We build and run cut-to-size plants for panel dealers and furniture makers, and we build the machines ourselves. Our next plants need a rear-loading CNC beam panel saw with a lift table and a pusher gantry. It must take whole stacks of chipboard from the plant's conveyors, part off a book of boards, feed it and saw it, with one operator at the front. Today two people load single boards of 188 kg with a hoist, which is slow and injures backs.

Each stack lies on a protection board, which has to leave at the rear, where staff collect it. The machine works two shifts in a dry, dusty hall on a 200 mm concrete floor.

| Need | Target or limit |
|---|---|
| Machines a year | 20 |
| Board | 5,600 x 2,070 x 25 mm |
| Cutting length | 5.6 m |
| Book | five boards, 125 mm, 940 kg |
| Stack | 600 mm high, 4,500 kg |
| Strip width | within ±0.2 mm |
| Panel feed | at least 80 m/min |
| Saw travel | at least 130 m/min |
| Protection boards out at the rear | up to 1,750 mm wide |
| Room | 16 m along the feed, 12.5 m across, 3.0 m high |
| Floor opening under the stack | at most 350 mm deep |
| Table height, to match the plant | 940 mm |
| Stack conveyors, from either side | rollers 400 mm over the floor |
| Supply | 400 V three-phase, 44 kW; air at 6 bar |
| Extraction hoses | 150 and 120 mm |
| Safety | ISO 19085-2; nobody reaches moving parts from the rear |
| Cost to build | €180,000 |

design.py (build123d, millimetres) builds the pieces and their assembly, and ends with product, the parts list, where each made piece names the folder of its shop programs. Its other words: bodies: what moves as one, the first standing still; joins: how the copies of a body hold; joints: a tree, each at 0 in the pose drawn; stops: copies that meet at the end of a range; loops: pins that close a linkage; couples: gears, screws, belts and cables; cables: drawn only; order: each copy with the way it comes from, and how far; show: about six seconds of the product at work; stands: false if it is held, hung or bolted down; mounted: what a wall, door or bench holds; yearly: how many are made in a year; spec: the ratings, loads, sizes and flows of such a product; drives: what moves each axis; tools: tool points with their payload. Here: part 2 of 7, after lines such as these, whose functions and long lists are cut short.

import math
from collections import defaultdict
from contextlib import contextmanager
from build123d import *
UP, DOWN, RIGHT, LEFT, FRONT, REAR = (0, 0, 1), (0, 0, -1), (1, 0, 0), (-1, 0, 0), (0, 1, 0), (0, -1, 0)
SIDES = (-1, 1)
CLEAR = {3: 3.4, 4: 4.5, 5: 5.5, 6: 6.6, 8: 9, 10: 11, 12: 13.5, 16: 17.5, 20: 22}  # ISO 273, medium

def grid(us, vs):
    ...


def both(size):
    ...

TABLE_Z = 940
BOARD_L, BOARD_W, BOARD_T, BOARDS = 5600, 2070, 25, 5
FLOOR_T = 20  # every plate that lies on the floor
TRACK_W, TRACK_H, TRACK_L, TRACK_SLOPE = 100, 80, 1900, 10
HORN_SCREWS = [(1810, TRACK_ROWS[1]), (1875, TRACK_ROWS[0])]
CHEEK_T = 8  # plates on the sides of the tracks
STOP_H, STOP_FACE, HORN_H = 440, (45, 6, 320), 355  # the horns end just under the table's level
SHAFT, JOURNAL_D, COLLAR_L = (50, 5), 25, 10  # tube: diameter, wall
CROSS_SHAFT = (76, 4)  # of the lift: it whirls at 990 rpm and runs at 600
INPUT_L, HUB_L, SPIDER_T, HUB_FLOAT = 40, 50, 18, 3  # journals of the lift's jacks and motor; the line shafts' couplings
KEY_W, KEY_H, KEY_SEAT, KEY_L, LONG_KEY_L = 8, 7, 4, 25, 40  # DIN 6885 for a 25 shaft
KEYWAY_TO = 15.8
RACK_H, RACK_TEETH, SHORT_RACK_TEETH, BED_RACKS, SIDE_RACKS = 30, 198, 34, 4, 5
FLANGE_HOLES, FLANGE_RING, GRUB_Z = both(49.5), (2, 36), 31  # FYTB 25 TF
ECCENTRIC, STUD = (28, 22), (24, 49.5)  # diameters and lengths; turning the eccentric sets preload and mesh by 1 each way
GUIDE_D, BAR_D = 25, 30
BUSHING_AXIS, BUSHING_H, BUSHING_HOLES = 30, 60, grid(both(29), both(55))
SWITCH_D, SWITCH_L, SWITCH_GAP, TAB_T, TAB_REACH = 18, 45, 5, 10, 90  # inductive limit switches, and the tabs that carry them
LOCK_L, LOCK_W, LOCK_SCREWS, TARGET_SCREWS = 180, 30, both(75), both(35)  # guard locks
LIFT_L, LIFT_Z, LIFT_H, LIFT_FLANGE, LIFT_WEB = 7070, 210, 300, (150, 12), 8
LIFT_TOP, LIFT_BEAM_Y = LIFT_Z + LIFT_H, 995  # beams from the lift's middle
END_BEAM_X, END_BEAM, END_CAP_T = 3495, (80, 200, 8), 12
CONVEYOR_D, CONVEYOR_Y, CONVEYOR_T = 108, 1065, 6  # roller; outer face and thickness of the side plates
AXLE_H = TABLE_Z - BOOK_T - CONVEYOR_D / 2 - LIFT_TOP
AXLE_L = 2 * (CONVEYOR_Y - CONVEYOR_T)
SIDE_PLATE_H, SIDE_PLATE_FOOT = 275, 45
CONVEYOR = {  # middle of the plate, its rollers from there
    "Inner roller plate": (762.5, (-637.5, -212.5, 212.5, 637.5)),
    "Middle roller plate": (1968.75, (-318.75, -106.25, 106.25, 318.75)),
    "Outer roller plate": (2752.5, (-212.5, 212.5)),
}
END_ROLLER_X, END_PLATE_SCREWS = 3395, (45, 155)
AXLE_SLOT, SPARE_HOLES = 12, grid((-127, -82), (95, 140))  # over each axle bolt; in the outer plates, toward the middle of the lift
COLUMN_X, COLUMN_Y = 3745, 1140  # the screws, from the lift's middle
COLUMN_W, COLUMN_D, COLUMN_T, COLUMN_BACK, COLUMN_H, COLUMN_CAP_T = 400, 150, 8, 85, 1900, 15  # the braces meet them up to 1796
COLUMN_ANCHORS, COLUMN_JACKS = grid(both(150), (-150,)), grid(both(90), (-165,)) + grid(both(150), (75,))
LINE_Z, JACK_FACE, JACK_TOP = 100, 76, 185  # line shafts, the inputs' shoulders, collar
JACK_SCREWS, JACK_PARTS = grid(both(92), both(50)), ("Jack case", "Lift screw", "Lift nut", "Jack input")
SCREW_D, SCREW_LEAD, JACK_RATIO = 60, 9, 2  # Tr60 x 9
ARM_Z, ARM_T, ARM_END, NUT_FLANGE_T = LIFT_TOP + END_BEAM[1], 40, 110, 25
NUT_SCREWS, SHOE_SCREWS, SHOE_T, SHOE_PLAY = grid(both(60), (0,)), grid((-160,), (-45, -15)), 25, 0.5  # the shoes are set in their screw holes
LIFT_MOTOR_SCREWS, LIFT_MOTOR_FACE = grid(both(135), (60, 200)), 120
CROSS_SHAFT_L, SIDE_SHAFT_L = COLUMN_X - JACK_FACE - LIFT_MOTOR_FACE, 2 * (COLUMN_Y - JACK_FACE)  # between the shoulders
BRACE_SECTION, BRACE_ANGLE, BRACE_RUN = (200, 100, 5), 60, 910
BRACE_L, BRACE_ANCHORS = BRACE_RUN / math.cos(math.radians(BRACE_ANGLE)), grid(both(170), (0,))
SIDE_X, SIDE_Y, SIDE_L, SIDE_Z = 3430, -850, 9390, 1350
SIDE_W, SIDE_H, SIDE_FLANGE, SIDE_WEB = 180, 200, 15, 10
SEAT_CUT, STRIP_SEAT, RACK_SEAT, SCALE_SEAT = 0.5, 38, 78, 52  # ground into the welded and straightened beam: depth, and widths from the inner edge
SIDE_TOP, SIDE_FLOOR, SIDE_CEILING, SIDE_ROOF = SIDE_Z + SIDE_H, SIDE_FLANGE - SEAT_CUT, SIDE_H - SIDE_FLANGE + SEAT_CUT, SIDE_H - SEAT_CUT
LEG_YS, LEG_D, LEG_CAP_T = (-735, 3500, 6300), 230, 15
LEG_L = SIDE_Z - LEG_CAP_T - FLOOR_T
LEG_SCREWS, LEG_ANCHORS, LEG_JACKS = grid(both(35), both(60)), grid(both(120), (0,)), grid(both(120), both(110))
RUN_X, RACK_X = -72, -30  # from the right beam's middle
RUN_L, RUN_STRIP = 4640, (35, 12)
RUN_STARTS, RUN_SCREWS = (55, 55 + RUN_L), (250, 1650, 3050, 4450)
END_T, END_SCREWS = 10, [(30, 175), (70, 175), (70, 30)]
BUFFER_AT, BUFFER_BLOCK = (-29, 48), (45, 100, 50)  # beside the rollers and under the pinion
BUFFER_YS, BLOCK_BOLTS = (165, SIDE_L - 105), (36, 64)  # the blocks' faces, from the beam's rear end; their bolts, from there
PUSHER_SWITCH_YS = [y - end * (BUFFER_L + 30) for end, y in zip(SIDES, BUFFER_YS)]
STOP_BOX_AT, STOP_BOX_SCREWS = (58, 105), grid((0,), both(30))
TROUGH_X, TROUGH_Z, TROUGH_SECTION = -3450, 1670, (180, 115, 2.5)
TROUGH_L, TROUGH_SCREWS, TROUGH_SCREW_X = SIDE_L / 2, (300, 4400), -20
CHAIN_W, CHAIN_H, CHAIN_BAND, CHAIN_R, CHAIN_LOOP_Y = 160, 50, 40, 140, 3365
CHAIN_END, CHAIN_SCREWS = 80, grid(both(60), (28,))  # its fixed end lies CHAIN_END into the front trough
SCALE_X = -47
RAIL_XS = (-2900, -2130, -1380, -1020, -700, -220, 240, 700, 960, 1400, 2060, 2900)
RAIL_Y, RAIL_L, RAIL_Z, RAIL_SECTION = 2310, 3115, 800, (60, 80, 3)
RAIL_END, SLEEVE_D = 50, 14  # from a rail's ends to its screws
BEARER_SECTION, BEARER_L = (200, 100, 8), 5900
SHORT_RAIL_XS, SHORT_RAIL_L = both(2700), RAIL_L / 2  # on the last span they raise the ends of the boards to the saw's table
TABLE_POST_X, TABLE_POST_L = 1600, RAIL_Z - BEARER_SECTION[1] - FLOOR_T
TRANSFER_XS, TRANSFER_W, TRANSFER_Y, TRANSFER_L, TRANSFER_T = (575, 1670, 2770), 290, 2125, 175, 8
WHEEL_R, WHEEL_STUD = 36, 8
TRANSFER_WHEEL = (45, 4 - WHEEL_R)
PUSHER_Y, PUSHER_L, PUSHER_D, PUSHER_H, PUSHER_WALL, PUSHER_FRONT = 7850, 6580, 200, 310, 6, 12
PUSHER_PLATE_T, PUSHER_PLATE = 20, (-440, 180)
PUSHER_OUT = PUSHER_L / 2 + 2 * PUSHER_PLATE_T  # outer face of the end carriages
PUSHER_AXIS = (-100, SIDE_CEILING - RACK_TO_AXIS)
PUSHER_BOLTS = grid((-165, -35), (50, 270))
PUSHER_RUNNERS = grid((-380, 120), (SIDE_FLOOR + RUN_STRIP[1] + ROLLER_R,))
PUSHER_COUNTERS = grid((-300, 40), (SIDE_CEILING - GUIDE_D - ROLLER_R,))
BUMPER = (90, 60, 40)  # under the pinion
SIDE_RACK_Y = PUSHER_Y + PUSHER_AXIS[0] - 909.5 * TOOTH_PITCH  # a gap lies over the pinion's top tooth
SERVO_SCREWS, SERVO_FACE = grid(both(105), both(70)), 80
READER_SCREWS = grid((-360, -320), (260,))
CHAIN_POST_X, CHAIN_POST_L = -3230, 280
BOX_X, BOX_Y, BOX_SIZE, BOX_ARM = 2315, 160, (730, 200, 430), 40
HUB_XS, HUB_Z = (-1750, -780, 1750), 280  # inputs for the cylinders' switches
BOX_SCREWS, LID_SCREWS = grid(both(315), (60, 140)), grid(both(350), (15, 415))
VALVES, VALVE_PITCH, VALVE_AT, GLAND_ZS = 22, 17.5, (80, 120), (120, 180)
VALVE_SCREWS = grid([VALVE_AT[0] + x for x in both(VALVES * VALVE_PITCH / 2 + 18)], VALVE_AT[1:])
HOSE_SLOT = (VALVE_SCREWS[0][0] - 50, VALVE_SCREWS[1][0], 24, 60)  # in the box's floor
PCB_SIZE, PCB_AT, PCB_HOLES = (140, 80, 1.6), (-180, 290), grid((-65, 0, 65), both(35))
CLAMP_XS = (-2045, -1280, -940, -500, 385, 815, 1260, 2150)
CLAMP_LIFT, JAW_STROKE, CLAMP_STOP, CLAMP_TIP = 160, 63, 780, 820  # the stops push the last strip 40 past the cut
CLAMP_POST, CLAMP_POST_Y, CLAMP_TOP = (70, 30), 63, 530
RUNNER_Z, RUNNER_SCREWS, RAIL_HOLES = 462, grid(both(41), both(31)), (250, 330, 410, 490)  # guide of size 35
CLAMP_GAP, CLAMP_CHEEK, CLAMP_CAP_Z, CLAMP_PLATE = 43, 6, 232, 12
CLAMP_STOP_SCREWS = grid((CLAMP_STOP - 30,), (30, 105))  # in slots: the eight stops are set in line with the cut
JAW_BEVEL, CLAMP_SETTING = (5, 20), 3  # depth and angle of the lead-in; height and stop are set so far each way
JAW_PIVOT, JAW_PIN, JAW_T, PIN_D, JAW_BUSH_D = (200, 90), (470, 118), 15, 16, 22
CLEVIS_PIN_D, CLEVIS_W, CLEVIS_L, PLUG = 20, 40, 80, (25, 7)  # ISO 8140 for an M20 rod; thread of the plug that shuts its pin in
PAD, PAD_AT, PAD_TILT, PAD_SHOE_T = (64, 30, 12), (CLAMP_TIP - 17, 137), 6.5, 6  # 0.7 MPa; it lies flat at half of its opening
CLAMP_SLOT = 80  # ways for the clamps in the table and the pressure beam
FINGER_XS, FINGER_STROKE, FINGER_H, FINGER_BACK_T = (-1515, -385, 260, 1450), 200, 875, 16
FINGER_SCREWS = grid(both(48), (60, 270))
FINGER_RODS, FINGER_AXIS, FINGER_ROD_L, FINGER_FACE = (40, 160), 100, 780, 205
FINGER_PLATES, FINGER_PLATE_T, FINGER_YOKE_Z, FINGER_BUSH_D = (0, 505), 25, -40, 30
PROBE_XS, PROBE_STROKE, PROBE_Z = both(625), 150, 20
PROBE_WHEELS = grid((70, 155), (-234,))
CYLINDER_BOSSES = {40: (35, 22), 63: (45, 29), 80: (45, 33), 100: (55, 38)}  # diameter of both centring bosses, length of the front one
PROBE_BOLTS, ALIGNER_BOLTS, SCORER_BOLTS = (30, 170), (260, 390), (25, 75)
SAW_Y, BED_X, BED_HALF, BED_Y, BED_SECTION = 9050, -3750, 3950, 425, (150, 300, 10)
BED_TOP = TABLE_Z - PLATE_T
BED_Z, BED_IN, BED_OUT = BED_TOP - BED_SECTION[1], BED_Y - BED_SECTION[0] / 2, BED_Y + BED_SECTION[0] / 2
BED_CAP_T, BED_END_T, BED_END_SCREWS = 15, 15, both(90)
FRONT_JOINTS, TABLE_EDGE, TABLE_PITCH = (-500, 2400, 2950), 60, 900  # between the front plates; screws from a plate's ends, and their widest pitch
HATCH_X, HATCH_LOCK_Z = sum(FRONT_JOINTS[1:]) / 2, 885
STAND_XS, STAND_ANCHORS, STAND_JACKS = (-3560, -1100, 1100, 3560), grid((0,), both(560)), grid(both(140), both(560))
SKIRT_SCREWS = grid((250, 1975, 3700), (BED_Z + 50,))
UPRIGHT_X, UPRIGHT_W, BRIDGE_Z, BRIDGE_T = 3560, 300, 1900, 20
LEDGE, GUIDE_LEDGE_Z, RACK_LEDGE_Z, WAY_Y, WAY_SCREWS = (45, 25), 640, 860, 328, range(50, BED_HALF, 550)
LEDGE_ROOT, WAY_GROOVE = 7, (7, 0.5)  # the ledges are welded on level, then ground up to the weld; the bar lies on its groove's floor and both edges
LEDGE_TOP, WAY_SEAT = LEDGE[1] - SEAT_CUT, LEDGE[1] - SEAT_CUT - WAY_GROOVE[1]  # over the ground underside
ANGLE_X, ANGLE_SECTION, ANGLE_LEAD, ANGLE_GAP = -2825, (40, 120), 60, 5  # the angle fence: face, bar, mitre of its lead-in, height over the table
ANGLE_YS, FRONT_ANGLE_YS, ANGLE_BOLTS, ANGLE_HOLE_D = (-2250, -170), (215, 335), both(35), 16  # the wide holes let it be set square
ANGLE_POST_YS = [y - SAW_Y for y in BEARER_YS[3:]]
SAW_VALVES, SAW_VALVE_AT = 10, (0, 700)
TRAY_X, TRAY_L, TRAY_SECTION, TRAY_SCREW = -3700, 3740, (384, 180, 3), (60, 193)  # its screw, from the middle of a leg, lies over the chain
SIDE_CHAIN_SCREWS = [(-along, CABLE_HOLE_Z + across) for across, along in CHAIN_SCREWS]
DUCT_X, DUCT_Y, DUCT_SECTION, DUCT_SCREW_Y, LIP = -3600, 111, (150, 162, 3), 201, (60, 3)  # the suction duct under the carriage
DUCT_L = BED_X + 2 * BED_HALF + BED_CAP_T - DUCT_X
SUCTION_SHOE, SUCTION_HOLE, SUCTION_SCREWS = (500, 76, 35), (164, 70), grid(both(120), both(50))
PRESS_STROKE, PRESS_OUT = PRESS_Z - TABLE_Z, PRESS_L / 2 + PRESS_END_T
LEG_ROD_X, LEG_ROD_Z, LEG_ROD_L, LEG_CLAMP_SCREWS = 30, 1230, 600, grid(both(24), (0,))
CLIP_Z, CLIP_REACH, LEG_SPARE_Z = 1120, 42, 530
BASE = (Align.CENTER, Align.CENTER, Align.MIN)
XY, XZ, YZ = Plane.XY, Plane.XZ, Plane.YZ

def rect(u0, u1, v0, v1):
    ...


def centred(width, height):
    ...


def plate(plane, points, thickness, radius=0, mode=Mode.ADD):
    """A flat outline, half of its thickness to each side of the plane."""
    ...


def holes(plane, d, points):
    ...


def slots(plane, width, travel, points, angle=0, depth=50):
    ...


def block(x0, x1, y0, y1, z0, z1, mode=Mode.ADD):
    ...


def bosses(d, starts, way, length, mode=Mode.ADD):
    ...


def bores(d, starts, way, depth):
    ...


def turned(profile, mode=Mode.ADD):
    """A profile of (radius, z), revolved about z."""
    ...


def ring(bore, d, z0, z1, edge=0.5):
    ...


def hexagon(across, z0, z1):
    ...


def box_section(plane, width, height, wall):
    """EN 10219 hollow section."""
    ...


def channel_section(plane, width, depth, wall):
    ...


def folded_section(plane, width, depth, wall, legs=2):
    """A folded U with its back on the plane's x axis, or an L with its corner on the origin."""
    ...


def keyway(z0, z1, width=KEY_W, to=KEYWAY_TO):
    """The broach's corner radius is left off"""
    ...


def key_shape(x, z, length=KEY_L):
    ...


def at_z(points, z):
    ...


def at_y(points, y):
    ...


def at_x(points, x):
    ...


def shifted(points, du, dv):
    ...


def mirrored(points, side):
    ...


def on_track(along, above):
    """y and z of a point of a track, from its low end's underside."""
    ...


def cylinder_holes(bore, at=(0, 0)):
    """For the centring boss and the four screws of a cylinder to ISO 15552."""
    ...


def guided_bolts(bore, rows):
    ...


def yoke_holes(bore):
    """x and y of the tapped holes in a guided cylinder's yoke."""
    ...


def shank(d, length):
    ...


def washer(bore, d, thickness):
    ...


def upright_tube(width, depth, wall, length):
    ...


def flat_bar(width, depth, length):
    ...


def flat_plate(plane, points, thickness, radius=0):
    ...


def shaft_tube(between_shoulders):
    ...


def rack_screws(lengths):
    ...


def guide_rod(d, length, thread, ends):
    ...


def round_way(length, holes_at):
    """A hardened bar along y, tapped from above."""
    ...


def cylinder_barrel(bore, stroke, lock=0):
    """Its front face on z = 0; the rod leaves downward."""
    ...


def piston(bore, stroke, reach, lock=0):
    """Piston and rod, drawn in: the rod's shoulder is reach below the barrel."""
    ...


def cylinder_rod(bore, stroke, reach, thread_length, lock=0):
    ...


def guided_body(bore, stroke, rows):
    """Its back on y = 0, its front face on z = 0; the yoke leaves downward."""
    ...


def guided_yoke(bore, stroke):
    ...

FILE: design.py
def make_horn():
    """Keeps the stack from sliding back. Its origin is the track's upper end."""
    with BuildPart() as part:
        plate(YZ, [on_track(-110, 0), on_track(0, 0), (20, 70), (20, HORN_H), (5, HORN_H), (-70, 250), (-70, 90), on_track(-110, 65)], CHEEK_T, 3)
        holes(YZ, CLEAR[6], [on_track(along - TRACK_L, above) for along, above in HORN_SCREWS])
    return part.part


# ---------------------------------------------------------------- Lift. Its I-beams are welded from plate


def plate_screws(name):
    return both(CONVEYOR[name][1][-1] - 50)


def make_lift_top_flange():
    xs = [side * middle + x for name, (middle, _) in CONVEYOR.items() for side in SIDES for x in plate_screws(name)]
    with BuildPart() as part:
        plate(XY, centred(LIFT_L, LIFT_FLANGE[0]), LIFT_FLANGE[1])
        holes(XY, 10, grid(xs, (LIFT_BEAM_Y - CONVEYOR_Y + SIDE_PLATE_FOOT,)))
    return part.part


def make_lift_bottom_flange():
    return flat_plate(XY, centred(LIFT_L, LIFT_FLANGE[0]), LIFT_FLANGE[1])


def make_lift_web():
    return flat_plate(XZ, centred(LIFT_L, LIFT_H - 2 * LIFT_FLANGE[1]), LIFT_WEB)


def make_lift_stiffener():
    return flat_plate(XZ, centred(110, LIFT_H - 2 * LIFT_FLANGE[1]), LIFT_WEB)


def make_lift_middle_stiffener():
    return flat_plate(XZ, centred(210, LIFT_H - 2 * LIFT_FLANGE[1]), LIFT_WEB)


def make_lift_cross_beam():
    with BuildPart() as part:
        extrude(box_section(XZ, 100, 200, 6), LIFT_BEAM_Y - LIFT_WEB / 2, both=True)
    return part.part


def make_lift_end_beam():
    with BuildPart() as part:
        extrude(box_section(XZ, *END_BEAM), AXLE_L / 2 - END_CAP_T, both=True)
    return part.part


def make_lift_end_cap():
    with BuildPart() as part:
        plate(XZ, rect(-END_BEAM[0] / 2, END_BEAM[0] / 2, 0, END_BEAM[1]), END_CAP_T, 16)
        holes(XZ, 10, grid((0,), END_PLATE_SCREWS))
    return part.part


def make_lift_arm():
    """Its fork lies on the nut's flange. The origin is the screw's axis."""
    inner = END_BEAM_X - END_BEAM[0] / 2 - COLUMN_X
    with BuildPart() as part:
        plate(XY, [(ARM_END, -65), (ARM_END, 80), (-200, 330), (inner, 330), (inner, 90), (-182, 90), (-182, -65)], ARM_T, 10)
        block(-44, 44, -70, 0, -ARM_T, ARM_T, Mode.SUBTRACT)
        Hole(44)
        holes(XY, CLEAR[12], NUT_SCREWS)
        holes(XY, 8, SHOE_SCREWS)
    return part.part


def make_guide_shoe():
    side, back = SHOE_PLAY + COLUMN_T - COLUMN_W / 2, SHOE_PLAY + COLUMN_T - COLUMN_BACK
    with BuildPart() as part:
        plate(XY, [(side + 14, back), (-130, back), (-130, 10), (side, 10), (side, back + 14)], SHOE_T, 3)
        holes(XY, CLEAR[8], SHOE_SCREWS)
    return part.part


def roller_plate(name, hand=1):
    """Its outer face on y = 0, its foot on z = 0."""
    rollers = CONVEYOR[name][1]
    between = [(a + b) / 2 for a, b in zip(rollers, rollers[1:])]
    with BuildPart() as part:
        extrude(folded_section(YZ, 72, SIDE_PLATE_H, CONVEYOR_T, legs=1), rollers[-1] + 25, both=True)
        bosses(64, at_y(grid(rollers, (AXLE_H,)), 0), FRONT, CONVEYOR_T)
        slots(XZ, CLEAR[12], AXLE_SLOT, grid(rollers, (AXLE_H + AXLE_SLOT / 2,)), 90)
        bores(CLEAR[10], at_z(grid(plate_screws(name), (SIDE_PLATE_FOOT,)), 0), UP, CONVEYOR_T)
        if name != "Middle roller plate":
            for x in between:
                block(x - 10, x + 10, 0, CONVEYOR_T, SIDE_PLATE_H - 30, SIDE_PLATE_H, Mode.SUBTRACT)
        if name != "Inner roller plate":
            for x, z in grid((0, hand * rollers[0]) if name == "Outer roller plate" else both(150), (65, 165)):
                block(x - 7, x + 7, 0, CONVEYOR_T, z - 14, z + 14, Mode.SUBTRACT)
        if name == "Outer roller plate":
            holes(XZ, CLEAR[6], mirrored(SPARE_HOLES, hand))
    return part.part


def make_inner_roller_plate():
    return roller_plate("Inner roller plate")


def make_middle_roller_plate():
    return roller_plate("Middle roller plate")


def make_outer_roller_plate():
    return roller_plate("Outer roller plate")


def make_mirrored_roller_plate():
    return roller_plate("Outer roller plate", -1)


def make_end_roller_plate():
    cap = END_BEAM_X - END_ROLLER_X
    with BuildPart() as part:
        plate(XZ, rect(-60, cap + END_BEAM[0] / 2, 2, SIDE_PLATE_H), CONVEYOR_T, 8)
        bosses(76, [(0, -CONVEYOR_T / 2, AXLE_H)], FRONT, CONVEYOR_T)
        holes(XZ, CLEAR[12], [(0, AXLE_H)])
        holes(XZ, CLEAR[10], grid((cap,), END_PLATE_SCREWS))
    return part.part


def make_conveyor_roller():
    end = AXLE_L / 2 - 12
    with BuildPart() as part:
        ring(25.1, CONVEYOR_D, -end, end, 3)
        bores(CONVEYOR_D - 7, [(0, 0, 30 - end)], UP, 2 * end - 60)
    return part.part


def make_conveyor_axle():
    with BuildPart() as part:
        Cylinder(12.5, AXLE_L)
        for side in SIDES:
            bosses(34, [(0, 0, side * AXLE_L / 2)], (0, 0, -side), 11.8)
            bores(12, [(0, 0, side * AXLE_L / 2)], (0, 0, -side), 26)
    return part.part


def make_drum_motor_shell():
    return make_conveyor_roller()


def make_drum_motor_stator():
    with BuildPart() as part:
        add(make_conveyor_axle())
        bosses(90, [(0, 0, AXLE_L / 2 - 80)], DOWN, 320)
    return part.part


def make_column():
    with BuildPart() as part:
        extrude(folded_section(Plane((0, -COLUMN_BACK, 0)), COLUMN_W, COLUMN_D, COLUMN_T), COLUMN_H - FLOOR_T - COLUMN_CAP_T)
        holes(YZ, CROSS_SHAFT[0] + 20, [(0, LINE_Z - FLOOR_T)])
    return part.part


def make_column_foot():
    with BuildPart() as part:
        plate(XY, rect(-206, 206, -200, 100), FLOOR_T, 10)
        holes(XY, CLEAR[16], COLUMN_ANCHORS)
        holes(XY, 16, COLUMN_JACKS)
        holes(XY, 12, JACK_SCREWS)
    return part.part


def make_column_cap():
    with BuildPart() as part:
        plate(XY, rect(-COLUMN_W / 2, COLUMN_W / 2, -COLUMN_BACK, COLUMN_D - COLUMN_BACK), COLUMN_CAP_T, 5)
        block(-15, 15, 0, COLUMN_D, -COLUMN_CAP_T, COLUMN_CAP_T, Mode.SUBTRACT)
        Hole(15)
        holes(XY, 10, grid(FLANGE_HOLES, (0,)))
    return part.part


def make_lift_stop():
    return flat_bar(40, 40, 60)


def make_brace():
    """Along z from its foot, mitred to floor and column."""
    slope = math.radians(BRACE_ANGLE)
    length, w = BRACE_L, BRACE_SECTION[0] / 2
    foot, head = w / math.tan(slope), w * math.tan(slope)
    with BuildPart() as part:
        extrude(box_section(XY.offset(-foot), *BRACE_SECTION), length + foot + head)
        plate(XZ, [(-w, -foot), (w, foot), (w, length - head), (-w, length + head)], 2 * w, mode=Mode.INTERSECT)
    return part.part


def make_brace_foot():
    with BuildPart() as part:
        plate(XY, centred(420, 200), FLOOR_T, 10)
        holes(XY, CLEAR[16], BRACE_ANCHORS)
    return part.part


def make_jack_case():
    """Its origin is on the floor, under the foot plate."""
    with BuildPart() as part:
        plate(XY.offset(FLOOR_T + 10), centred(220, 140), 20, 8)
        plate(XY.offset(FLOOR_T + 75), centred(140, 140), 150, 14)
        bosses(110, [(0, 0, JACK_TOP)], DOWN, 20)
        bores(SCREW_D + 0.1, [(0, 0, JACK_TOP)], DOWN, JACK_TOP - LINE_Z - 22)
        bores(90.1, [(0, 0, 140)], UP, 20)
        for way in (LEFT, RIGHT, FRONT):
            bores(44.1, [Vector(way) * 22.9 + Vector(0, 0, LINE_Z)], way, 50)
        holes(XY, CLEAR[12], JACK_SCREWS)
    return part.part


def keyed_journal(shoulder, end):
    bosses(JOURNAL_D, [(0, 0, shoulder)], (0, 0, end), INPUT_L)
    extrude(key_shape(JOURNAL_D / 2 - KEY_SEAT, shoulder + end * INPUT_L / 2), KEY_H)


def make_jack_input():
    """Its shoulder is z = 0. All inputs of a jack mesh with the one crown wheel on its screw."""
    with BuildPart() as part:
        bosses(44, [(0, 0, 0)], UP, JACK_FACE - 23)
        keyed_journal(0, -1)
    return part.part


def make_lift_screw():
    r, j, low, top = SCREW_D / 2, JOURNAL_D / 2, LINE_Z + 22.3, COLUMN_H - COLUMN_CAP_T - 20
    with BuildPart() as part:
        turned([(0, low), (r, low), (r, 140.05), (45, 140.05), (45, 159.95), (r, 159.95), (r, top), (j, top), (j, COLUMN_H + 69), (j - 1, COLUMN_H + 70), (0, COLUMN_H + 70)])
    return part.part


def make_lift_nut():
    with BuildPart() as part:
        ring(SCREW_D + 0.2, 150, -NUT_FLANGE_T, 0, 1)
        ring(SCREW_D + 0.2, 85, -2, 100, 1)
        holes(XY, 12, NUT_SCREWS)
    return part.part


def make_lift_motor_plate():
    with BuildPart() as part:
        plate(XY, rect(-250, 250, -55, 260), FLOOR_T, 10)
        holes(XY, 12, LIFT_MOTOR_SCREWS)
        holes(XY, CLEAR[16], grid(both(210), (110,)))
    return part.part


def make_lift_gearmotor():
    """The output lies along x over the origin; motor, brake and encoder point to the saw."""
    with BuildPart() as part:
        block(-160, 160, -20, 225, FLOOR_T, FLOOR_T + 20)
        plate(YZ, rect(-58, 225, FLOOR_T + 10, 300), 220, 30)
        bosses(250, [(0, 225, 170)], FRONT, 370)
        bosses(270, [(0, 595, 170)], FRONT, 170)
        bosses(70, [(0, 765, 170)], FRONT, 55)
        block(-70, 70, 300, 450, 280, 365)
        holes(YZ, 50.1, [(0, LINE_Z)])
        holes(XY, CLEAR[12], LIFT_MOTOR_SCREWS)
    return part.part


def make_lift_gearmotor_output():
    with BuildPart() as part:
        Cylinder(25, 2 * LIFT_MOTOR_FACE)
        for end in SIDES:
            keyed_journal(end * LIFT_MOTOR_FACE, end)
    return part.part


def hub_screws(between_shoulders, x=KEYWAY_TO):
    """A set screw in each hub bears on the key."""
    return [(x, 0, z) for z in (INPUT_L / 2, between_shoulders - INPUT_L / 2)]


def coupled_shaft(between_shoulders, tube):
    """A tube between two elastomer jaw couplings with keyed hubs, in one"""
    (d, wall), coupling = tube, 2 * HUB_L + SPIDER_T
    with BuildPart() as part:
        ring(d - 2 * wall, d, coupling, between_shoulders - coupling)
        for z, end in ((HUB_FLOAT, 1), (between_shoulders - HUB_FLOAT, -1)):
            bosses(d - 4, [(0, 0, z)], (0, 0, end), coupling)
            bosses(d + 6, [(0, 0, z), (0, 0, z + end * (HUB_L + SPIDER_T))], (0, 0, end), HUB_L)
            bores(JOURNAL_D, [(0, 0, z)], (0, 0, end), coupling)
            keyway(z, z + end * HUB_L)
        bores(8, hub_screws(between_shoulders), RIGHT, d)
    return part.part


def make_lift_cross_shaft():
    return coupled_shaft(CROSS_SHAFT_L, CROSS_SHAFT)


def make_lift_side_shaft():
    return coupled_shaft(SIDE_SHAFT_L, SHAFT)


def make_board():
    return flat_bar(BOARD_L, BOARD_W, BOARD_T)


def make_top_board():
    return make_board()


# ---------------------------------------------------------------- Side beams and legs, welded from plate

RUN_HOLES = [start + y for start in RUN_STARTS for y in RUN_SCREWS]
SIDE_RACK_HOLES = [SIDE_RACK_Y - SIDE_Y + y for y in rack_screws(SIDE_RACKS)]
SEAT_Y = SAW_Y - BED_OUT - LEG_D / 2  # the beams' front ends lie on the saw's uprights
SIDE_SUPPORTS = [point for y in (*LEG_YS, SEAT_Y) for point in shifted(LEG_SCREWS, 0, y - SIDE_Y)]
TOP_SEATS, BOTTOM_SEATS = [(-1, RACK_SEAT), (1, SCALE_SEAT)], [(1, STRIP_SEAT)]


def side_flange(side, seats):
    """seats: the face of each, -1 under and 1 on top, and its width."""
    plate(XY, rect(-SIDE_W / 2, SIDE_W / 2, 0, SIDE_L), SIDE_FLANGE)
    for face, width in seats:
        block(-side * SIDE_W / 2, side * (width - SIDE_W / 2), 0, SIDE_L, face * SIDE_FLANGE / 2, face * (SIDE_FLANGE / 2 - SEAT_CUT), Mode.SUBTRACT)


def make_side_top_flange(side=1):
    with BuildPart() as part:
        side_flange(side, TOP_SEATS)
        holes(XY, CLEAR[8], mirrored(grid((RUN_X,), RUN_HOLES) + grid((RACK_X,), SIDE_RACK_HOLES), side))
    return part.part


def make_left_top_flange():
    return make_side_top_flange(-1)


def make_side_bottom_flange(side=1):
    with BuildPart() as part:
        side_flange(side, BOTTOM_SEATS)
        holes(XY, CLEAR[8], grid((side * RUN_X,), RUN_HOLES))
        holes(XY, 12, SIDE_SUPPORTS)
    return part.part


def make_left_bottom_flange():
    return make_side_bottom_flange(-1)


def make_side_web():
    with BuildPart() as part:
        plate(YZ, rect(0, SIDE_L, SIDE_FLANGE, SIDE_H - SIDE_FLANGE), SIDE_WEB)
        holes(YZ, 92, [(PUSHER_Y + PUSHER_AXIS[0] - SIDE_Y, PUSHER_AXIS[1])])  # the pinion goes in here
        holes(YZ, CLEAR[12], [(y + end * bolt, BUFFER_AT[1]) for end, y in zip(SIDES, BUFFER_YS) for bolt in BLOCK_BOLTS])
        holes(YZ, SWITCH_D, grid(PUSHER_SWITCH_YS, BUFFER_AT[1:]))
    return part.part


def make_side_end_rib():
    with BuildPart() as part:
        plate(XZ, rect(SIDE_WEB / 2, SIDE_W / 2, SIDE_FLANGE, SIDE_H - SIDE_FLANGE), 15)
        holes(XZ, 8, END_SCREWS)
    return part.part


def make_side_end_plate():
    with BuildPart() as part:
        plate(XZ, rect(-SIDE_W / 2, SIDE_W / 2 + 10, 0, SIDE_H + 5), END_T, 4)
        holes(XZ, CLEAR[8], END_SCREWS)
        holes(XZ, 4, shifted(STOP_BOX_SCREWS, *STOP_BOX_AT))
    return part.part


def make_side_front_plate():
    return flat_plate(XZ, rect(-SIDE_W / 2, SIDE_W / 2, 0, SIDE_H), END_T)


def make_buffer_block():
    """It lies on the web at x = 0; its buffer is screwed into either end."""
    width, length, height = BUFFER_BLOCK
    with BuildPart() as part:
        block(-width, 0, -length / 2, length / 2, -height / 2, height / 2)
        bores(12, [(0, bolt - length / 2, 0) for bolt in BLOCK_BOLTS], LEFT, width)
        for end in SIDES:
            bores(12, [(BUFFER_AT[0] + SIDE_WEB / 2, end * length / 2, 0)], (0, -end, 0), 23)
    return part.part


def make_running_strip():
    with BuildPart() as part:
        block(-RUN_STRIP[0] / 2, RUN_STRIP[0] / 2, 0, RUN_L, 0, RUN_STRIP[1])
        holes(XY, 8, grid((0,), RUN_SCREWS))
    return part.part


def make_pusher_guide_bar():
    return round_way(RUN_L, RUN_SCREWS)


def make_scale_tape():
    with BuildPart() as part:
        block(-5, 5, 0, SIDE_L - 400, 0, 1.5)
    return part.part


def make_leg_flange():
    return flat_bar(SIDE_W, SIDE_FLANGE, LEG_L)


def make_sensor_leg_flange():
    with BuildPart() as part:
        Box(SIDE_W, SIDE_FLANGE, LEG_L, align=BASE)
        holes(XZ, 6, shifted(LEG_CLAMP_SCREWS, LEG_ROD_X, LEG_ROD_Z - FLOOR_T))
        holes(XZ, 6, shifted(LEG_CLAMP_SCREWS, 0, LEG_SPARE_Z - FLOOR_T))
    return part.part


def make_leg_web():
    return flat_bar(SIDE_WEB, LEG_D - 2 * SIDE_FLANGE, LEG_L)


def make_leg_foot():
    with BuildPart() as part:
        plate(XY, centred(300, 290), FLOOR_T, 10)
        holes(XY, CLEAR[16], LEG_ANCHORS)
        holes(XY, 16, LEG_JACKS)
    return part.part


def make_leg_cap():
    with BuildPart() as part:
        plate(XY, centred(SIDE_W, LEG_D), LEG_CAP_T)
        holes(XY, CLEAR[12], LEG_SCREWS)
    return part.part


def make_seat_gusset():
    return flat_plate(YZ, [(0, 0), (-LEG_D + 20, 0), (-LEG_D + 20, -20), (-20, -150), (0, -150)], SIDE_WEB)


def make_trough_bearer():
    """A channel, open to the outside; its back is on x = 0."""
    height = TROUGH_Z - SIDE_TOP
    with BuildPart() as part:
        extrude(channel_section(Plane((0, 0, height / 2), x_dir=DOWN, z_dir=FRONT), height, 55, 6), TROUGH_L)
        bores(6, at_z(grid((-30,), TROUGH_SCREWS), height), DOWN, 6)
    return part.part


def make_trough():
    with BuildPart() as part:
        extrude(folded_section(XZ, *TROUGH_SECTION), -TROUGH_L)
        holes(XY, CLEAR[6], grid((TROUGH_SCREW_X,), TROUGH_SCREWS) + shifted(CHAIN_SCREWS, 0, CHAIN_END))
    return part.part


def make_chain_bracket():
    """Ends an energy chain, which leaves toward -y; the cables pass between its cheeks."""
    with BuildPart() as part:
        block(-CHAIN_W / 2, CHAIN_W / 2, -40, 40, 0, 4)
        for side in SIDES:
            block(side * CHAIN_W / 2, side * (CHAIN_W / 2 - CHAIN_BAND), -40, 15, 0, CHAIN_H)
        holes(XY, CLEAR[6], CHAIN_SCREWS)
    return part.part


# ---------------------------------------------------------------- Roller table


def bearer(tapped):
    with BuildPart() as part:
        extrude(box_section(YZ, *BEARER_SECTION), BEARER_L / 2, both=True)
        bores(8, at_z(tapped, BEARER_SECTION[1] / 2), DOWN, BEARER_SECTION[2])
    return part.part


def make_plain_bearer():
    return bearer(grid(SHORT_RAIL_XS, (RAIL_END,)))


def make_end_bearer():
    return bearer(grid(RAIL_XS + SHORT_RAIL_XS, (RAIL_END,)))


def make_middle_bearer():
    return bearer(grid(RAIL_XS, both(RAIL_END)))


def make_table_post():
    return upright_tube(100, 100, 5, TABLE_POST_L)


def rail_screws(length):
    return grid((0,), (RAIL_END, length - RAIL_END))


def make_rail(length=RAIL_L):
    with BuildPart() as part:
        extrude(box_section(Plane((0, 0, RAIL_SECTION[1] / 2), x_dir=RIGHT, z_dir=REAR), *RAIL_SECTION), -length)
        holes(XY, CLEAR[8], rail_screws(length))
        bores(SLEEVE_D + 0.5, at_z(rail_screws(length), RAIL_SECTION[1]), DOWN, RAIL_SECTION[2])
    return part.part


def make_short_rail():
    return make_rail(SHORT_RAIL_L)


def make_rail_sleeve():
    """Stands on the rail's lower wall, so that the screw doesn't crush the tube."""
    return washer(CLEAR[8], SLEEVE_D, RAIL_SECTION[1] - RAIL_SECTION[2])


def wheel_strip(width, pitch, length=RAIL_L):
    """Wheels in their channel, in one"""
    axle = TABLE_Z - RAIL_Z - RAIL_SECTION[1] - 28
    with BuildPart() as part:
        block(-width / 2, width / 2, 0, length, 0, 8)
        bosses(56, [(-width / 2 + 2, y, axle) for y in range(110, int(length) - 100, pitch)], RIGHT, width - 4)
        holes(XY, CLEAR[8], rail_screws(length))
    return part.part


def make_wide_wheel_strip():
    return wheel_strip(54, 160)


def make_narrow_wheel_strip():
    return wheel_strip(28, 240)


def make_short_wheel_strip():
    return wheel_strip(54, 160, SHORT_RAIL_L)


def make_transfer_shoe():
    """Leads the boards from the lift onto the rails; its top is z = 0."""
    with BuildPart() as part:
        extrude(folded_section(Plane((0, 0, 0), x_dir=RIGHT, z_dir=FRONT), TRANSFER_W, TABLE_Z - 4 - RAIL_Z, TRANSFER_T), TRANSFER_L)
        holes(YZ, WHEEL_STUD, [TRANSFER_WHEEL])
    return part.part


# ---------------------------------------------------------------- Pusher

CLAMP_Z = TABLE_Z - SIDE_Z  # the table, seen from the pusher's underside


def make_pusher_beam():
    """Folded and closed by its front plate"""
    with BuildPart() as part:
        extrude(folded_section(Plane((0, -PUSHER_D, PUSHER_H / 2), x_dir=DOWN, z_dir=RIGHT), PUSHER_H, PUSHER_D - PUSHER_FRONT, PUSHER_WALL), PUSHER_L / 2, both=True)
        bores(6, [point for x in PROBE_XS for point in at_y(shifted(guided_bolts(25, PROBE_BOLTS), x, PROBE_Z), -PUSHER_D)], FRONT, PUSHER_WALL)
    return part.part


def make_pusher_front():
    with BuildPart() as part:
        plate(XZ, rect(-PUSHER_L / 2, PUSHER_L / 2, 0, PUSHER_H), PUSHER_FRONT)
        plate(XZ, shifted(centred(2 * SERVO_FACE + 10, 160), 0, PUSHER_AXIS[1]), PUSHER_FRONT, 8, Mode.SUBTRACT)
        holes(XZ, 10, shifted(SERVO_SCREWS, 0, PUSHER_AXIS[1]) + [point for x in FINGER_XS for point in shifted(FINGER_SCREWS, x, 0)])
        holes(XZ, 8, [point for x in CLAMP_XS for point in shifted(RUNNER_SCREWS, x, CLAMP_Z + RUNNER_Z)])
        holes(XZ, 6, [point for x in HUB_XS for point in shifted(LEG_CLAMP_SCREWS, x, HUB_Z)])
    return part.part


def make_pusher_flange():
    with BuildPart() as part:
        plate(YZ, rect(-PUSHER_D, 0, 0, PUSHER_H), PUSHER_PLATE_T, 4)
        holes(YZ, 140, [PUSHER_AXIS])
        holes(YZ, 12, PUSHER_BOLTS)
    return part.part


def make_end_carriage():
    rear, front = PUSHER_PLATE
    with BuildPart() as part:
        plate(YZ, [(rear, 0), (front, 0), (front, 190), (40, PUSHER_H), (-380, PUSHER_H), (rear, 250)], PUSHER_PLATE_T, 10)
        holes(YZ, SHAFT[0] + 6, [PUSHER_AXIS])
        holes(YZ, 10, shifted(grid(FLANGE_HOLES, (0,)), *PUSHER_AXIS))
        holes(YZ, CLEAR[12], PUSHER_BOLTS)
        holes(YZ, ECCENTRIC[0], PUSHER_RUNNERS + PUSHER_COUNTERS)
        holes(YZ, 5, READER_SCREWS)
    return part.part


def make_bumper():
    return flat_bar(*BUMPER)


def make_pusher_shaft():
    return shaft_tube(PUSHER_OUT + FLANGE_RING[0] - SERVO_FACE)


def make_pusher_gearmotor():
    """The output lies along x through the origin, inside the beam; the motor stands out toward the saw."""
    face = -PUSHER_AXIS[0]
    with BuildPart() as part:
        plate(YZ, rect(-72, face + 5, -74, 74), 2 * SERVO_FACE - 10, 14)
        plate(XZ.offset(-face - 7.5), centred(240, 180), 15, 10)
        plate(XZ.offset(-face - 150), centred(155, 155), 280, 18)
        bosses(110, [(0, face + 290, 0)], FRONT, 55)
        bosses(28, [(x, face + 250, 70) for x in both(30)], UP, 45)  # power and encoder plugs
        holes(YZ, 50.1, [(0, 0)])
        holes(XZ, CLEAR[10], SERVO_SCREWS)
    return part.part


def make_pusher_gearmotor_output():
    with BuildPart() as part:
        ring(JOURNAL_D, 50, -SERVO_FACE, SERVO_FACE)
        keyway(-SERVO_FACE, SERVO_FACE)
    return part.part


def make_read_head():
    """Its foot is on x = 0, and its nose 1 over the scale."""
    (y0, z), (y1, _) = READER_SCREWS
    nose = SIDE_X + SCALE_X - PUSHER_OUT
    with BuildPart() as part:
        block(0, 6, y0 - 8, y1 + 8, z - 45, z + 10)
        block(0, nose + 7, y0 - 8, y1 + 8, z - 45, z - 20)
        block(nose - 7, nose + 7, y0 - 8, y1 + 8, SIDE_ROOF + 2.5, z - 20)
        holes(YZ, CLEAR[5], READER_SCREWS)
    return part.part


def make_chain_post():
    return upright_tube(60, 60, 4, CHAIN_POST_L)


def make_chain_arm():
    reach = TROUGH_X - CHAIN_POST_X
    with BuildPart() as part:
        plate(XY, rect(reach - 80, 40, -50, 50), 10, 8)
        holes(XY, 6, shifted(CHAIN_SCREWS, reach, 0))
    return part.part


def make_box_arm():
    with BuildPart() as part:
        block(-10, 10, -90, BOX_Y + BOX_SIZE[1], 0, BOX_ARM)
        bores(6, [(0, BOX_Y + y, BOX_ARM) for x, y in BOX_SCREWS if x > 0], DOWN, 14)
    return part.part

def make_valve_box():
    """Open toward the saw, with corner posts for the lid and bosses on its back."""
    length, depth, height = BOX_SIZE
    with BuildPart() as part:
        plate(XZ.offset(-depth / 2), rect(-length / 2, length / 2, 0, height), depth, 5)
        block(2 - length / 2, length / 2 - 2, 2, depth, 2, height - 2, Mode.SUBTRACT)
        for x, z in LID_SCREWS:
            block(x - 13.5, x + 13.5, depth - 20, depth, z - 13.5, z + 13.5)
        block(-length / 2, 8 - length / 2, 70, 130, 60, 240)
        bosses(14, at_y(VALVE_SCREWS, 0), FRONT, 14)
        bosses(7, at_y(shifted(PCB_HOLES, *PCB_AT), 0), FRONT, 14)
        bores(6, at_y(LID_SCREWS, depth), REAR, 16)
        bores(6, at_y(VALVE_SCREWS, 14), REAR, 12)
        bores(3, at_y(shifted(PCB_HOLES, *PCB_AT), 14), REAR, 10)
        bores(16, at_x(grid((depth / 2,), GLAND_ZS), -length / 2), RIGHT, 8)
        bores(CLEAR[6], at_z(BOX_SCREWS, 0), UP, 2)
        block(*HOSE_SLOT, 0, 2, Mode.SUBTRACT)
    return part.part


def make_hose_grommet():
    """Lines the slot that the air lines leave by: flange, neck, barb and opening."""
    x0, x1, y0, y1 = HOSE_SLOT
    with BuildPart() as part:
        for lip, z0, z1, mode in ((5, 2, 4, Mode.ADD), (0, 0, 2, Mode.ADD), (0.7, -2, 0, Mode.ADD), (-2, -2, 4, Mode.SUBTRACT)):
            block(x0 - lip, x1 + lip, y0 - lip, y1 + lip, z0, z1, mode)
    return part.part


def make_valve_box_lid():
    with BuildPart() as part:
        plate(XZ, rect(-BOX_SIZE[0] / 2, BOX_SIZE[0] / 2, 0, BOX_SIZE[2]), 2, 5)
        holes(XZ, CLEAR[6], LID_SCREWS)
    return part.part


def valve_xs(valves):
    return [(i - (valves - 1) / 2) * VALVE_PITCH for i in range(valves)]


def valve_terminal(valves):
    """Its back is on y = 0; the hoses leave its underside."""
    half = valves * VALVE_PITCH / 2
    with BuildPart() as part:
        block(-half - 30, half + 30, 0, 12, -50, 50)
        block(-half - 6, half + 6, 0, 45, -50, 50)
        with Locations(*[(x, 58, 0) for x in valve_xs(valves)]):
            Box(15, 30, 90)
        holes(XZ, CLEAR[6], grid(both(half + 18), (0,)))
    return part.part


def make_valve_terminal():
    return valve_terminal(VALVES)


def make_saw_valve_terminal():
    """Regulators on the pressure beam's two valves set how hard it presses; its lifting side keeps 6 bar."""
    with BuildPart() as part:
        add(valve_terminal(SAW_VALVES))
        with Locations(*[(x, 85.5, 0) for x in valve_xs(SAW_VALVES)[3:5]]):
            Box(15, 25, 90)
    return part.part


def make_valve_board():
    with BuildPart() as part:
        plate(XY.offset(PCB_SIZE[2] / 2), centred(*PCB_SIZE[:2]), PCB_SIZE[2])
        holes(XY, 3.2, PCB_HOLES)
    return part.part


def make_gland():
    with BuildPart() as part:
        turned([(0, -8), (8, -8), (8, 0), (7.6, 0), (7.6, 5.5), (10.6, 5.5), (10.6, 19), (7, 24), (0, 24)])
        hexagon(19, 0, 3.5)
        Hole(5)
    return part.part


# ---------------------------------------------------------------- Clamps

CLAMP_BACK, CLAMP_FRONT = CLAMP_POST_Y - CLAMP_POST[1] / 2, CLAMP_POST_Y + CLAMP_POST[1] / 2
SHELF_Z = PUSHER_H - CLAMP_Z
JAW_RISE = math.atan2(JAW_PIN[1] - JAW_PIVOT[1], JAW_PIN[0] - JAW_PIVOT[0])
CLAMP_LIFT_REACH, CLAMP_THREAD = SHELF_Z + CLAMP_PLATE - CLAMP_LIFT - CLAMP_TOP - 6 - CLAMP_SETTING, 24
CLAMP_W = CLAMP_GAP + 2 * CLAMP_CHEEK


def rail_section(play=0):
    """Profile rail, size 35, its foot on the clamp's post."""
    w, y = 17 + play, CLAMP_BACK
    half = [(w, y + play), (w, y - 10), (w - 4, y - 14), (w - 4, y - 18), (w, y - 22), (w, y - 29 - play)]
    return half + mirrored(half, -1)[::-1]


def make_runner_block():
    with BuildPart() as part:
        block(-50, 50, 0, 12, -45, 45)
        block(-32, 32, 0, 40, -66, 66)
        plate(XY, rail_section(0.04), 140, mode=Mode.SUBTRACT)
        holes(XZ, CLEAR[8], RUNNER_SCREWS)
    return part.part


def make_clamp_rail():
    low = RAIL_HOLES[0] - 40
    with BuildPart() as part:
        plate(XY.offset((low + CLAMP_TOP) / 2), rail_section(), CLAMP_TOP - low)
        holes(XZ, CLEAR[8], grid((0,), RAIL_HOLES))
        bores(14, at_y(grid((0,), RAIL_HOLES), CLAMP_BACK - 17), REAR, 15)
    return part.part


def make_clamp_post():
    with BuildPart() as part:
        block(-CLAMP_POST[0] / 2, CLAMP_POST[0] / 2, -CLAMP_POST[1] / 2, CLAMP_POST[1] / 2, -1, CLAMP_TOP)
        holes(XZ, 8, grid((0,), RAIL_HOLES))
        bores(12, [(0, 0, CLAMP_TOP)], DOWN, 24)
    return part.part


def make_lower_jaw():
    """Its top is set 1 under the table, and its bevelled tip passes under the book."""
    drop, angle = JAW_BEVEL
    with BuildPart() as part:
        plate(XY.offset(-1 - CLAMP_PLATE / 2), rect(-CLAMP_POST[0] / 2, CLAMP_POST[0] / 2, CLAMP_BACK, CLAMP_TIP), CLAMP_PLATE, 6)
        plate(YZ, [(CLAMP_TIP - drop / math.tan(math.radians(angle)), -1), (CLAMP_TIP, -1), (CLAMP_TIP, -1 - drop)], CLAMP_POST[0], mode=Mode.SUBTRACT)
    return part.part


def clamp_cheek(opening):
    """Notched for the cylinder's boss; its nose passes under the pressure beam."""
    end, y, notch = CLAMP_STOP - CLAMP_SETTING - 2, JAW_PIN[0], CLAMP_CAP_Z + CLAMP_PLATE - CYLINDER_BOSSES[80][1] - 2
    with BuildPart() as part:
        plate(YZ, [(CLAMP_FRONT, -1), (end, -1), (end, 150), (y + 85, 188), (y + 55, CLAMP_CAP_Z), (y - 55, CLAMP_CAP_Z), (y - 85, 200), (CLAMP_FRONT, 200)], CLAMP_CHEEK)
        plate(YZ, rect(y - 12, y + 12, notch, CLAMP_CAP_Z + 10), CLAMP_CHEEK, 4, Mode.SUBTRACT)
        holes(YZ, PIN_D, [JAW_PIVOT])
        holes(YZ, opening, [JAW_PIN])
        slots(YZ, CLEAR[6], 2 * CLAMP_SETTING, CLAMP_STOP_SCREWS)
    return part.part


def make_clamp_stop():
    with BuildPart() as part:
        plate(YZ, rect(CLAMP_STOP - 50, CLAMP_STOP, 0, 135), CLAMP_CHEEK)
        holes(YZ, 6, CLAMP_STOP_SCREWS)
    return part.part


def make_clamp_cheek():
    """A drift drives the clevis pin out through its small hole."""
    return clamp_cheek(9)


def make_open_clamp_cheek():
    """The clevis pin goes in through it, and a plug shuts it in."""
    return clamp_cheek(PLUG[0])


def make_cheek_plug():
    with BuildPart() as part:
        turned([*shank(*PLUG), (PLUG[0] / 2, 0), (14, 0), (14, 4), (0, 4)])
        with BuildSketch(XY.offset(4)):
            RegularPolygon(5, 6, major_radius=False)
        extrude(amount=-7, mode=Mode.SUBTRACT)
    return part.part


def make_clamp_cap():
    with BuildPart() as part:
        plate(XY, centred(104, 104), CLAMP_PLATE, 8)
        cylinder_holes(80)
        plate(XY, centred(CLEVIS_W + 2, CLEVIS_W + 2), CLAMP_PLATE, 2.5, Mode.SUBTRACT)  # the clevis passes here
    return part.part


def on_pad(along, above):
    """y and z of a point, from the middle of the pad's face."""
    tilt = math.radians(PAD_TILT)
    return (PAD_AT[0] + along * math.cos(tilt) - above * math.sin(tilt), PAD_AT[1] + along * math.sin(tilt) + above * math.cos(tilt))


def make_upper_jaw():
    (y, z), seat = JAW_PIN, PAD[2] + PAD_SHOE_T
    with BuildPart() as part:
        plate(YZ, [(172, 62), (y + 10, z - 28), on_pad(-30, seat), on_pad(19, seat), on_pad(19, seat + 22), (CLAMP_STOP - 40, 184), (y + 10, z + 30), (172, 116)], JAW_T, 4)
        holes(YZ, JAW_BUSH_D, [JAW_PIVOT])
        slots(YZ, CLEVIS_PIN_D + 0.3, 6, [JAW_PIN], math.degrees(JAW_RISE))
    return part.part


def make_pad_shoe():
    return flat_bar(*PAD[:2], PAD_SHOE_T)


def make_jaw_pad():
    return flat_bar(*PAD)


def make_jaw_bush():
    with BuildPart() as part:
        ring(PIN_D + 0.08, JAW_BUSH_D + 0.07, 0.3 - CLAMP_GAP / 2, CLAMP_GAP / 2 - 0.3)
    return part.part


def dowel(d, length):
    with BuildPart() as part:
        turned([(0, 0), (d / 2 - 0.5, 0), (d / 2, 1), (d / 2, length - 1), (d / 2 - 0.5, length), (0, length)])
    return part.part


def make_jaw_pivot_screw():
    """ISO 7379 shoulder screw."""
    r = PIN_D / 2 - 0.01
    with BuildPart() as part:
        turned([*shank(12, CLAMP_W + 18), (6, -CLAMP_W), (r, -CLAMP_W), (r, 0), (12, 0), (12, 10), (11, 11), (0, 11)])
        with BuildSketch(XY.offset(11)):
            RegularPolygon(4, 6, major_radius=False)
        extrude(amount=-6, mode=Mode.SUBTRACT)
    return part.part


def make_clevis_pin():
    return dowel(CLEVIS_PIN_D, CLEVIS_W)


def make_jaw_cylinder():
    return cylinder_barrel(80, JAW_STROKE)


def make_jaw_piston():
    """With its rod clevis to ISO 8140."""
    pin, half = JAW_PIN[1] - CLAMP_CAP_Z - CLAMP_PLATE, CLEVIS_W / 2
    with BuildPart() as part:
        piston(80, JAW_STROKE, -pin - CLEVIS_L)
        block(-half, half, -half, half, pin - 25, pin + CLEVIS_L)
        block(-half / 2, half / 2, -half, half, pin - 25, pin + CLEVIS_L / 2, Mode.SUBTRACT)
        holes(YZ, CLEVIS_PIN_D, [(0, pin)])
    return part.part


def make_clamp_shelf():
    with BuildPart() as part:
        plate(XY, rect(-40, 40, -CLAMP_POST_Y - 70, 38), CLAMP_PLATE, 8)
        cylinder_holes(40)
    return part.part


def make_clamp_lift_cylinder():
    return cylinder_barrel(40, CLAMP_LIFT)


def make_clamp_lift_piston():
    return cylinder_rod(40, CLAMP_LIFT, CLAMP_LIFT_REACH, CLAMP_THREAD)


# ---------------------------------------------------------------- Push-off fingers and height probes

FINGER_REACH, FINGER_THREAD = FINGER_PLATES[1] + FINGER_PLATE_T - FINGER_YOKE_Z, 32


def make_finger_back():
    half = [(60, 0), (60, PUSHER_H + 30), (42, PUSHER_H + 70), (42, FINGER_H)]
    with BuildPart() as part:
        plate(XZ, half + mirrored(half, -1)[::-1], FINGER_BACK_T, 6)
        holes(XZ, CLEAR[10], FINGER_SCREWS)
    return part.part


def make_finger_guide():
    with BuildPart() as part:
        block(-38, 38, FINGER_BACK_T, FINGER_RODS[1] + 28, 0, FINGER_PLATE_T)
        holes(XY, FINGER_BUSH_D, grid((0,), FINGER_RODS))
        cylinder_holes(63, (0, FINGER_AXIS))
    return part.part


def make_finger_bush():
    r, R = GUIDE_D / 2 + 0.06, FINGER_BUSH_D / 2 + 0.04
    with BuildPart() as part:
        turned([(r + 0.5, -FINGER_PLATE_T), (R - 0.5, -FINGER_PLATE_T), (R, 1 - FINGER_PLATE_T), (R, 0), (R + 3, 0), (R + 3, 4), (r + 0.5, 4), (r, 3.5), (r, 0.5 - FINGER_PLATE_T)])
    return part.part


def make_finger_rod():
    return guide_rod(GUIDE_D, FINGER_ROD_L, 10, 1)


def make_finger_yoke():
    with BuildPart() as part:
        block(-35, 35, 15, FINGER_FACE - 20, -20, 0)
        holes(XY, CLEAR[10], grid((0,), FINGER_RODS))
        holes(XY, 16, [(0, FINGER_AXIS)])
    return part.part


def make_finger():
    length = FINGER_YOKE_Z - CLAMP_Z - FINGER_STROKE - 5
    return flat_plate(XZ, [(-45, 10), (-45, -length + 25), (-30, -length), (30, -length), (45, -length + 25), (45, 10)], 20, 5)


def make_finger_cylinder():
    return cylinder_barrel(63, FINGER_STROKE)


def make_finger_piston():
    return cylinder_rod(63, FINGER_STROKE, FINGER_REACH, FINGER_THREAD)


def make_probe_cylinder():
    return guided_body(25, PROBE_STROKE, PROBE_BOLTS)


def make_probe_yoke():
    return guided_yoke(25, PROBE_STROKE)


def make_probe_flange():
    with BuildPart() as part:
        plate(XY, rect(-52, 52, 2, 46), 8, 5)
        holes(XY, CLEAR[6], yoke_holes(25))
    return part.part


def make_probe_foot():
    """Hangs behind the beam and reaches forward under it."""
    (y0, z), (y1, _) = PROBE_WHEELS
    with BuildPart() as part:
        plate(YZ, [(-42, -8), (-6, -8), (-6, z + 60), (y1 + 20, z + 20), (y1 + 20, z - 18), (-42, z - 18)], 20)
        holes(YZ, WHEEL_STUD, PROBE_WHEELS)
    return part.part


# ---------------------------------------------------------------- Saw bed. Its beams are welded from two lengths

BED_END, BED_FACE = BED_X + 2 * BED_HALF, BED_X - BED_CAP_T - BED_END_T
BED_STARTS = (BED_X, BED_X + BED_HALF)
UPRIGHT_IN, UPRIGHT_OUT = UPRIGHT_X - UPRIGHT_W / 2 - 10, UPRIGHT_X + UPRIGHT_W / 2 + 10  # the table's notches
PRESS_BAR_X = PRESS_OUT + BUSHING_AXIS
UPRIGHT_L = BRIDGE_Z - BED_CAP_T - BED_TOP
ANGLE_BOLT_X = ANGLE_X - ANGLE_SECTION[0] / 2
REAR_ANGLE_BOLTS = [(ANGLE_BOLT_X, y + bolt) for y in ANGLE_POST_YS for bolt in ANGLE_BOLTS]
FRONT_ANGLE_BOLTS = [(ANGLE_BOLT_X, sum(FRONT_ANGLE_YS) / 2 + bolt) for bolt in ANGLE_BOLTS]


def plate_row(side, names, joints, gap):
    edges = [BED_X, *(x + half for x in joints for half in both(gap / 2)), BED_END]
    return {name: (side, edges[2 * i], edges[2 * i + 1]) for i, name in enumerate(names)}


# The table: side and ends of each plate. The lower jaws pass between the rear ones
TABLE_PLATES = {
    **plate_row(-1, [f"Rear plate {letter}" for letter in "ABCDEFGHI"], CLAMP_XS, CLAMP_SLOT),
    **plate_row(1, ["Front plate A", "Front plate B", "Blade hatch", "Front plate C"], FRONT_JOINTS, 1),
}


def table_screws(name):
    _, left, right = TABLE_PLATES[name]
    first, last = max(left, -UPRIGHT_IN) + TABLE_EDGE, min(right, UPRIGHT_IN) - TABLE_EDGE
    spans = math.ceil((last - first) / TABLE_PITCH)
    return [round(first + (last - first) * i / spans) for i in range(spans + 1)] + [right - TABLE_EDGE] * (right > UPRIGHT_OUT)


def bed_beam(side, start):
    xs = [x - start for name, row in TABLE_PLATES.items() if row[0] == side for x in table_screws(name) if 0 < x - start < BED_HALF]
    with BuildPart() as part:
        extrude(box_section(Plane((0, 0, BED_SECTION[1] / 2), x_dir=FRONT, z_dir=RIGHT), *BED_SECTION), BED_HALF)
        bores(10, at_z(grid(xs, (0,)), BED_SECTION[1]), DOWN, BED_SECTION[2])
        bores(6, at_y(shifted(SKIRT_SCREWS, 0, -BED_Z), side * BED_SECTION[0] / 2), (0, -side, 0), BED_SECTION[2])
        if side > 0 and start < HATCH_X < start + BED_HALF:
            bores(6, [(HATCH_X + x - start, BED_SECTION[0] / 2, HATCH_LOCK_Z - BED_Z) for x in LOCK_SCREWS], REAR, BED_SECTION[2])
    return part.part


def make_rear_left_bed_beam():
    return bed_beam(-1, BED_STARTS[0])


def make_rear_right_bed_beam():
    return bed_beam(-1, BED_STARTS[1])


def make_front_left_bed_beam():
    return bed_beam(1, BED_STARTS[0])


def make_front_right_bed_beam():
    return bed_beam(1, BED_STARTS[1])


def make_bed_cap():
    """Closes the bed's beams and the uprights."""
    with BuildPart() as part:
        plate(XY, centred(BED_SECTION[1], BED_SECTION[0]), BED_CAP_T, 20)
        holes(XY, 12, grid(BED_END_SCREWS, (0,)))
    return part.part


def make_bed_foot():
    with BuildPart() as part:
        plate(XY, centred(360, 1220), FLOOR_T, 10)
        holes(XY, CLEAR[16], STAND_ANCHORS)
        holes(XY, 16, STAND_JACKS)
        holes(XY, 6, [(0, DUCT_SCREW_Y)])
    return part.part


def make_bed_leg():
    return upright_tube(UPRIGHT_W, BED_SECTION[0], BED_SECTION[2], BED_Z - FLOOR_T)


def make_rear_bed_leg():
    """Tapped for the tray and the fixed end of the carriage's chain."""
    with BuildPart() as part:
        add(make_bed_leg())
        bores(6, at_y(shifted([TRAY_SCREW, *SIDE_CHAIN_SCREWS], 0, -FLOOR_T), BED_SECTION[0] / 2), REAR, BED_SECTION[2])
    return part.part


def make_chain_tray():
    """Two of them lie end to end, each on two feet."""
    seats = shifted(grid(STAND_XS, (0,)), *TRAY_SCREW) + shifted(SIDE_CHAIN_SCREWS, STAND_XS[1], 0)
    with BuildPart() as part:
        extrude(folded_section(YZ, *TRAY_SECTION), TRAY_L)
        bores(CLEAR[6], [((x - TRAY_X) % TRAY_L, -TRAY_SECTION[0] / 2, z - FLOOR_T) for x, z in seats], FRONT, TRAY_SECTION[2])
    return part.part


def make_suction_duct():
    """Shut at its left end and open to the port at its right; its flange lies on the bed's feet."""
    (width, height, wall), end = DUCT_SECTION, DUCT_X + DUCT_L
    with BuildPart() as part:
        block(DUCT_X, end, -width / 2, width / 2, 0, height)
        block(DUCT_X, end, 0, DUCT_SCREW_Y - DUCT_Y + 15, 0, wall)
        block(DUCT_X + wall, end, wall - width / 2, width / 2 - wall, wall, height - wall, Mode.SUBTRACT)
        block(DUCT_X + wall, end, 10 - LIP[0], LIP[0] - 10, wall, height, Mode.SUBTRACT)
        holes(XY, CLEAR[6], grid(STAND_XS, (DUCT_SCREW_Y - DUCT_Y,)))
    return part.part


def make_duct_lip():
    """Two of them shut the duct before and behind the shoe. Drawn as the shoe bends it down, over its whole length"""
    (width, thick), opened = LIP, SUCTION_SHOE[1] / 2 + 0.1
    with BuildPart() as part:
        extrude(folded_section(Plane((0, opened, thick), x_dir=FRONT, z_dir=LEFT), width - opened, opened + 2 * thick, thick, legs=1), DUCT_L / 2 - DUCT_SECTION[2], both=True)
    return part.part


def ledge_bar(length):
    block(0, length, -LEDGE[0], 0, -SEAT_CUT, LEDGE_TOP)
    block(0, length, -LEDGE[0], -LEDGE_ROOT, -SEAT_CUT, 0, Mode.SUBTRACT)


def make_guide_ledge():
    y = WAY_Y - BED_IN
    with BuildPart() as part:
        ledge_bar(BED_HALF)
        block(0, BED_HALF, y - WAY_GROOVE[0] / 2, y + WAY_GROOVE[0] / 2, WAY_SEAT, LEDGE_TOP, Mode.SUBTRACT)
        with Locations(*[Plane((x, y, 0), z_dir=DOWN) for x in WAY_SCREWS]):
            CounterSinkHole(CLEAR[8] / 2, 9.2, counter_sink_angle=90)
    return part.part
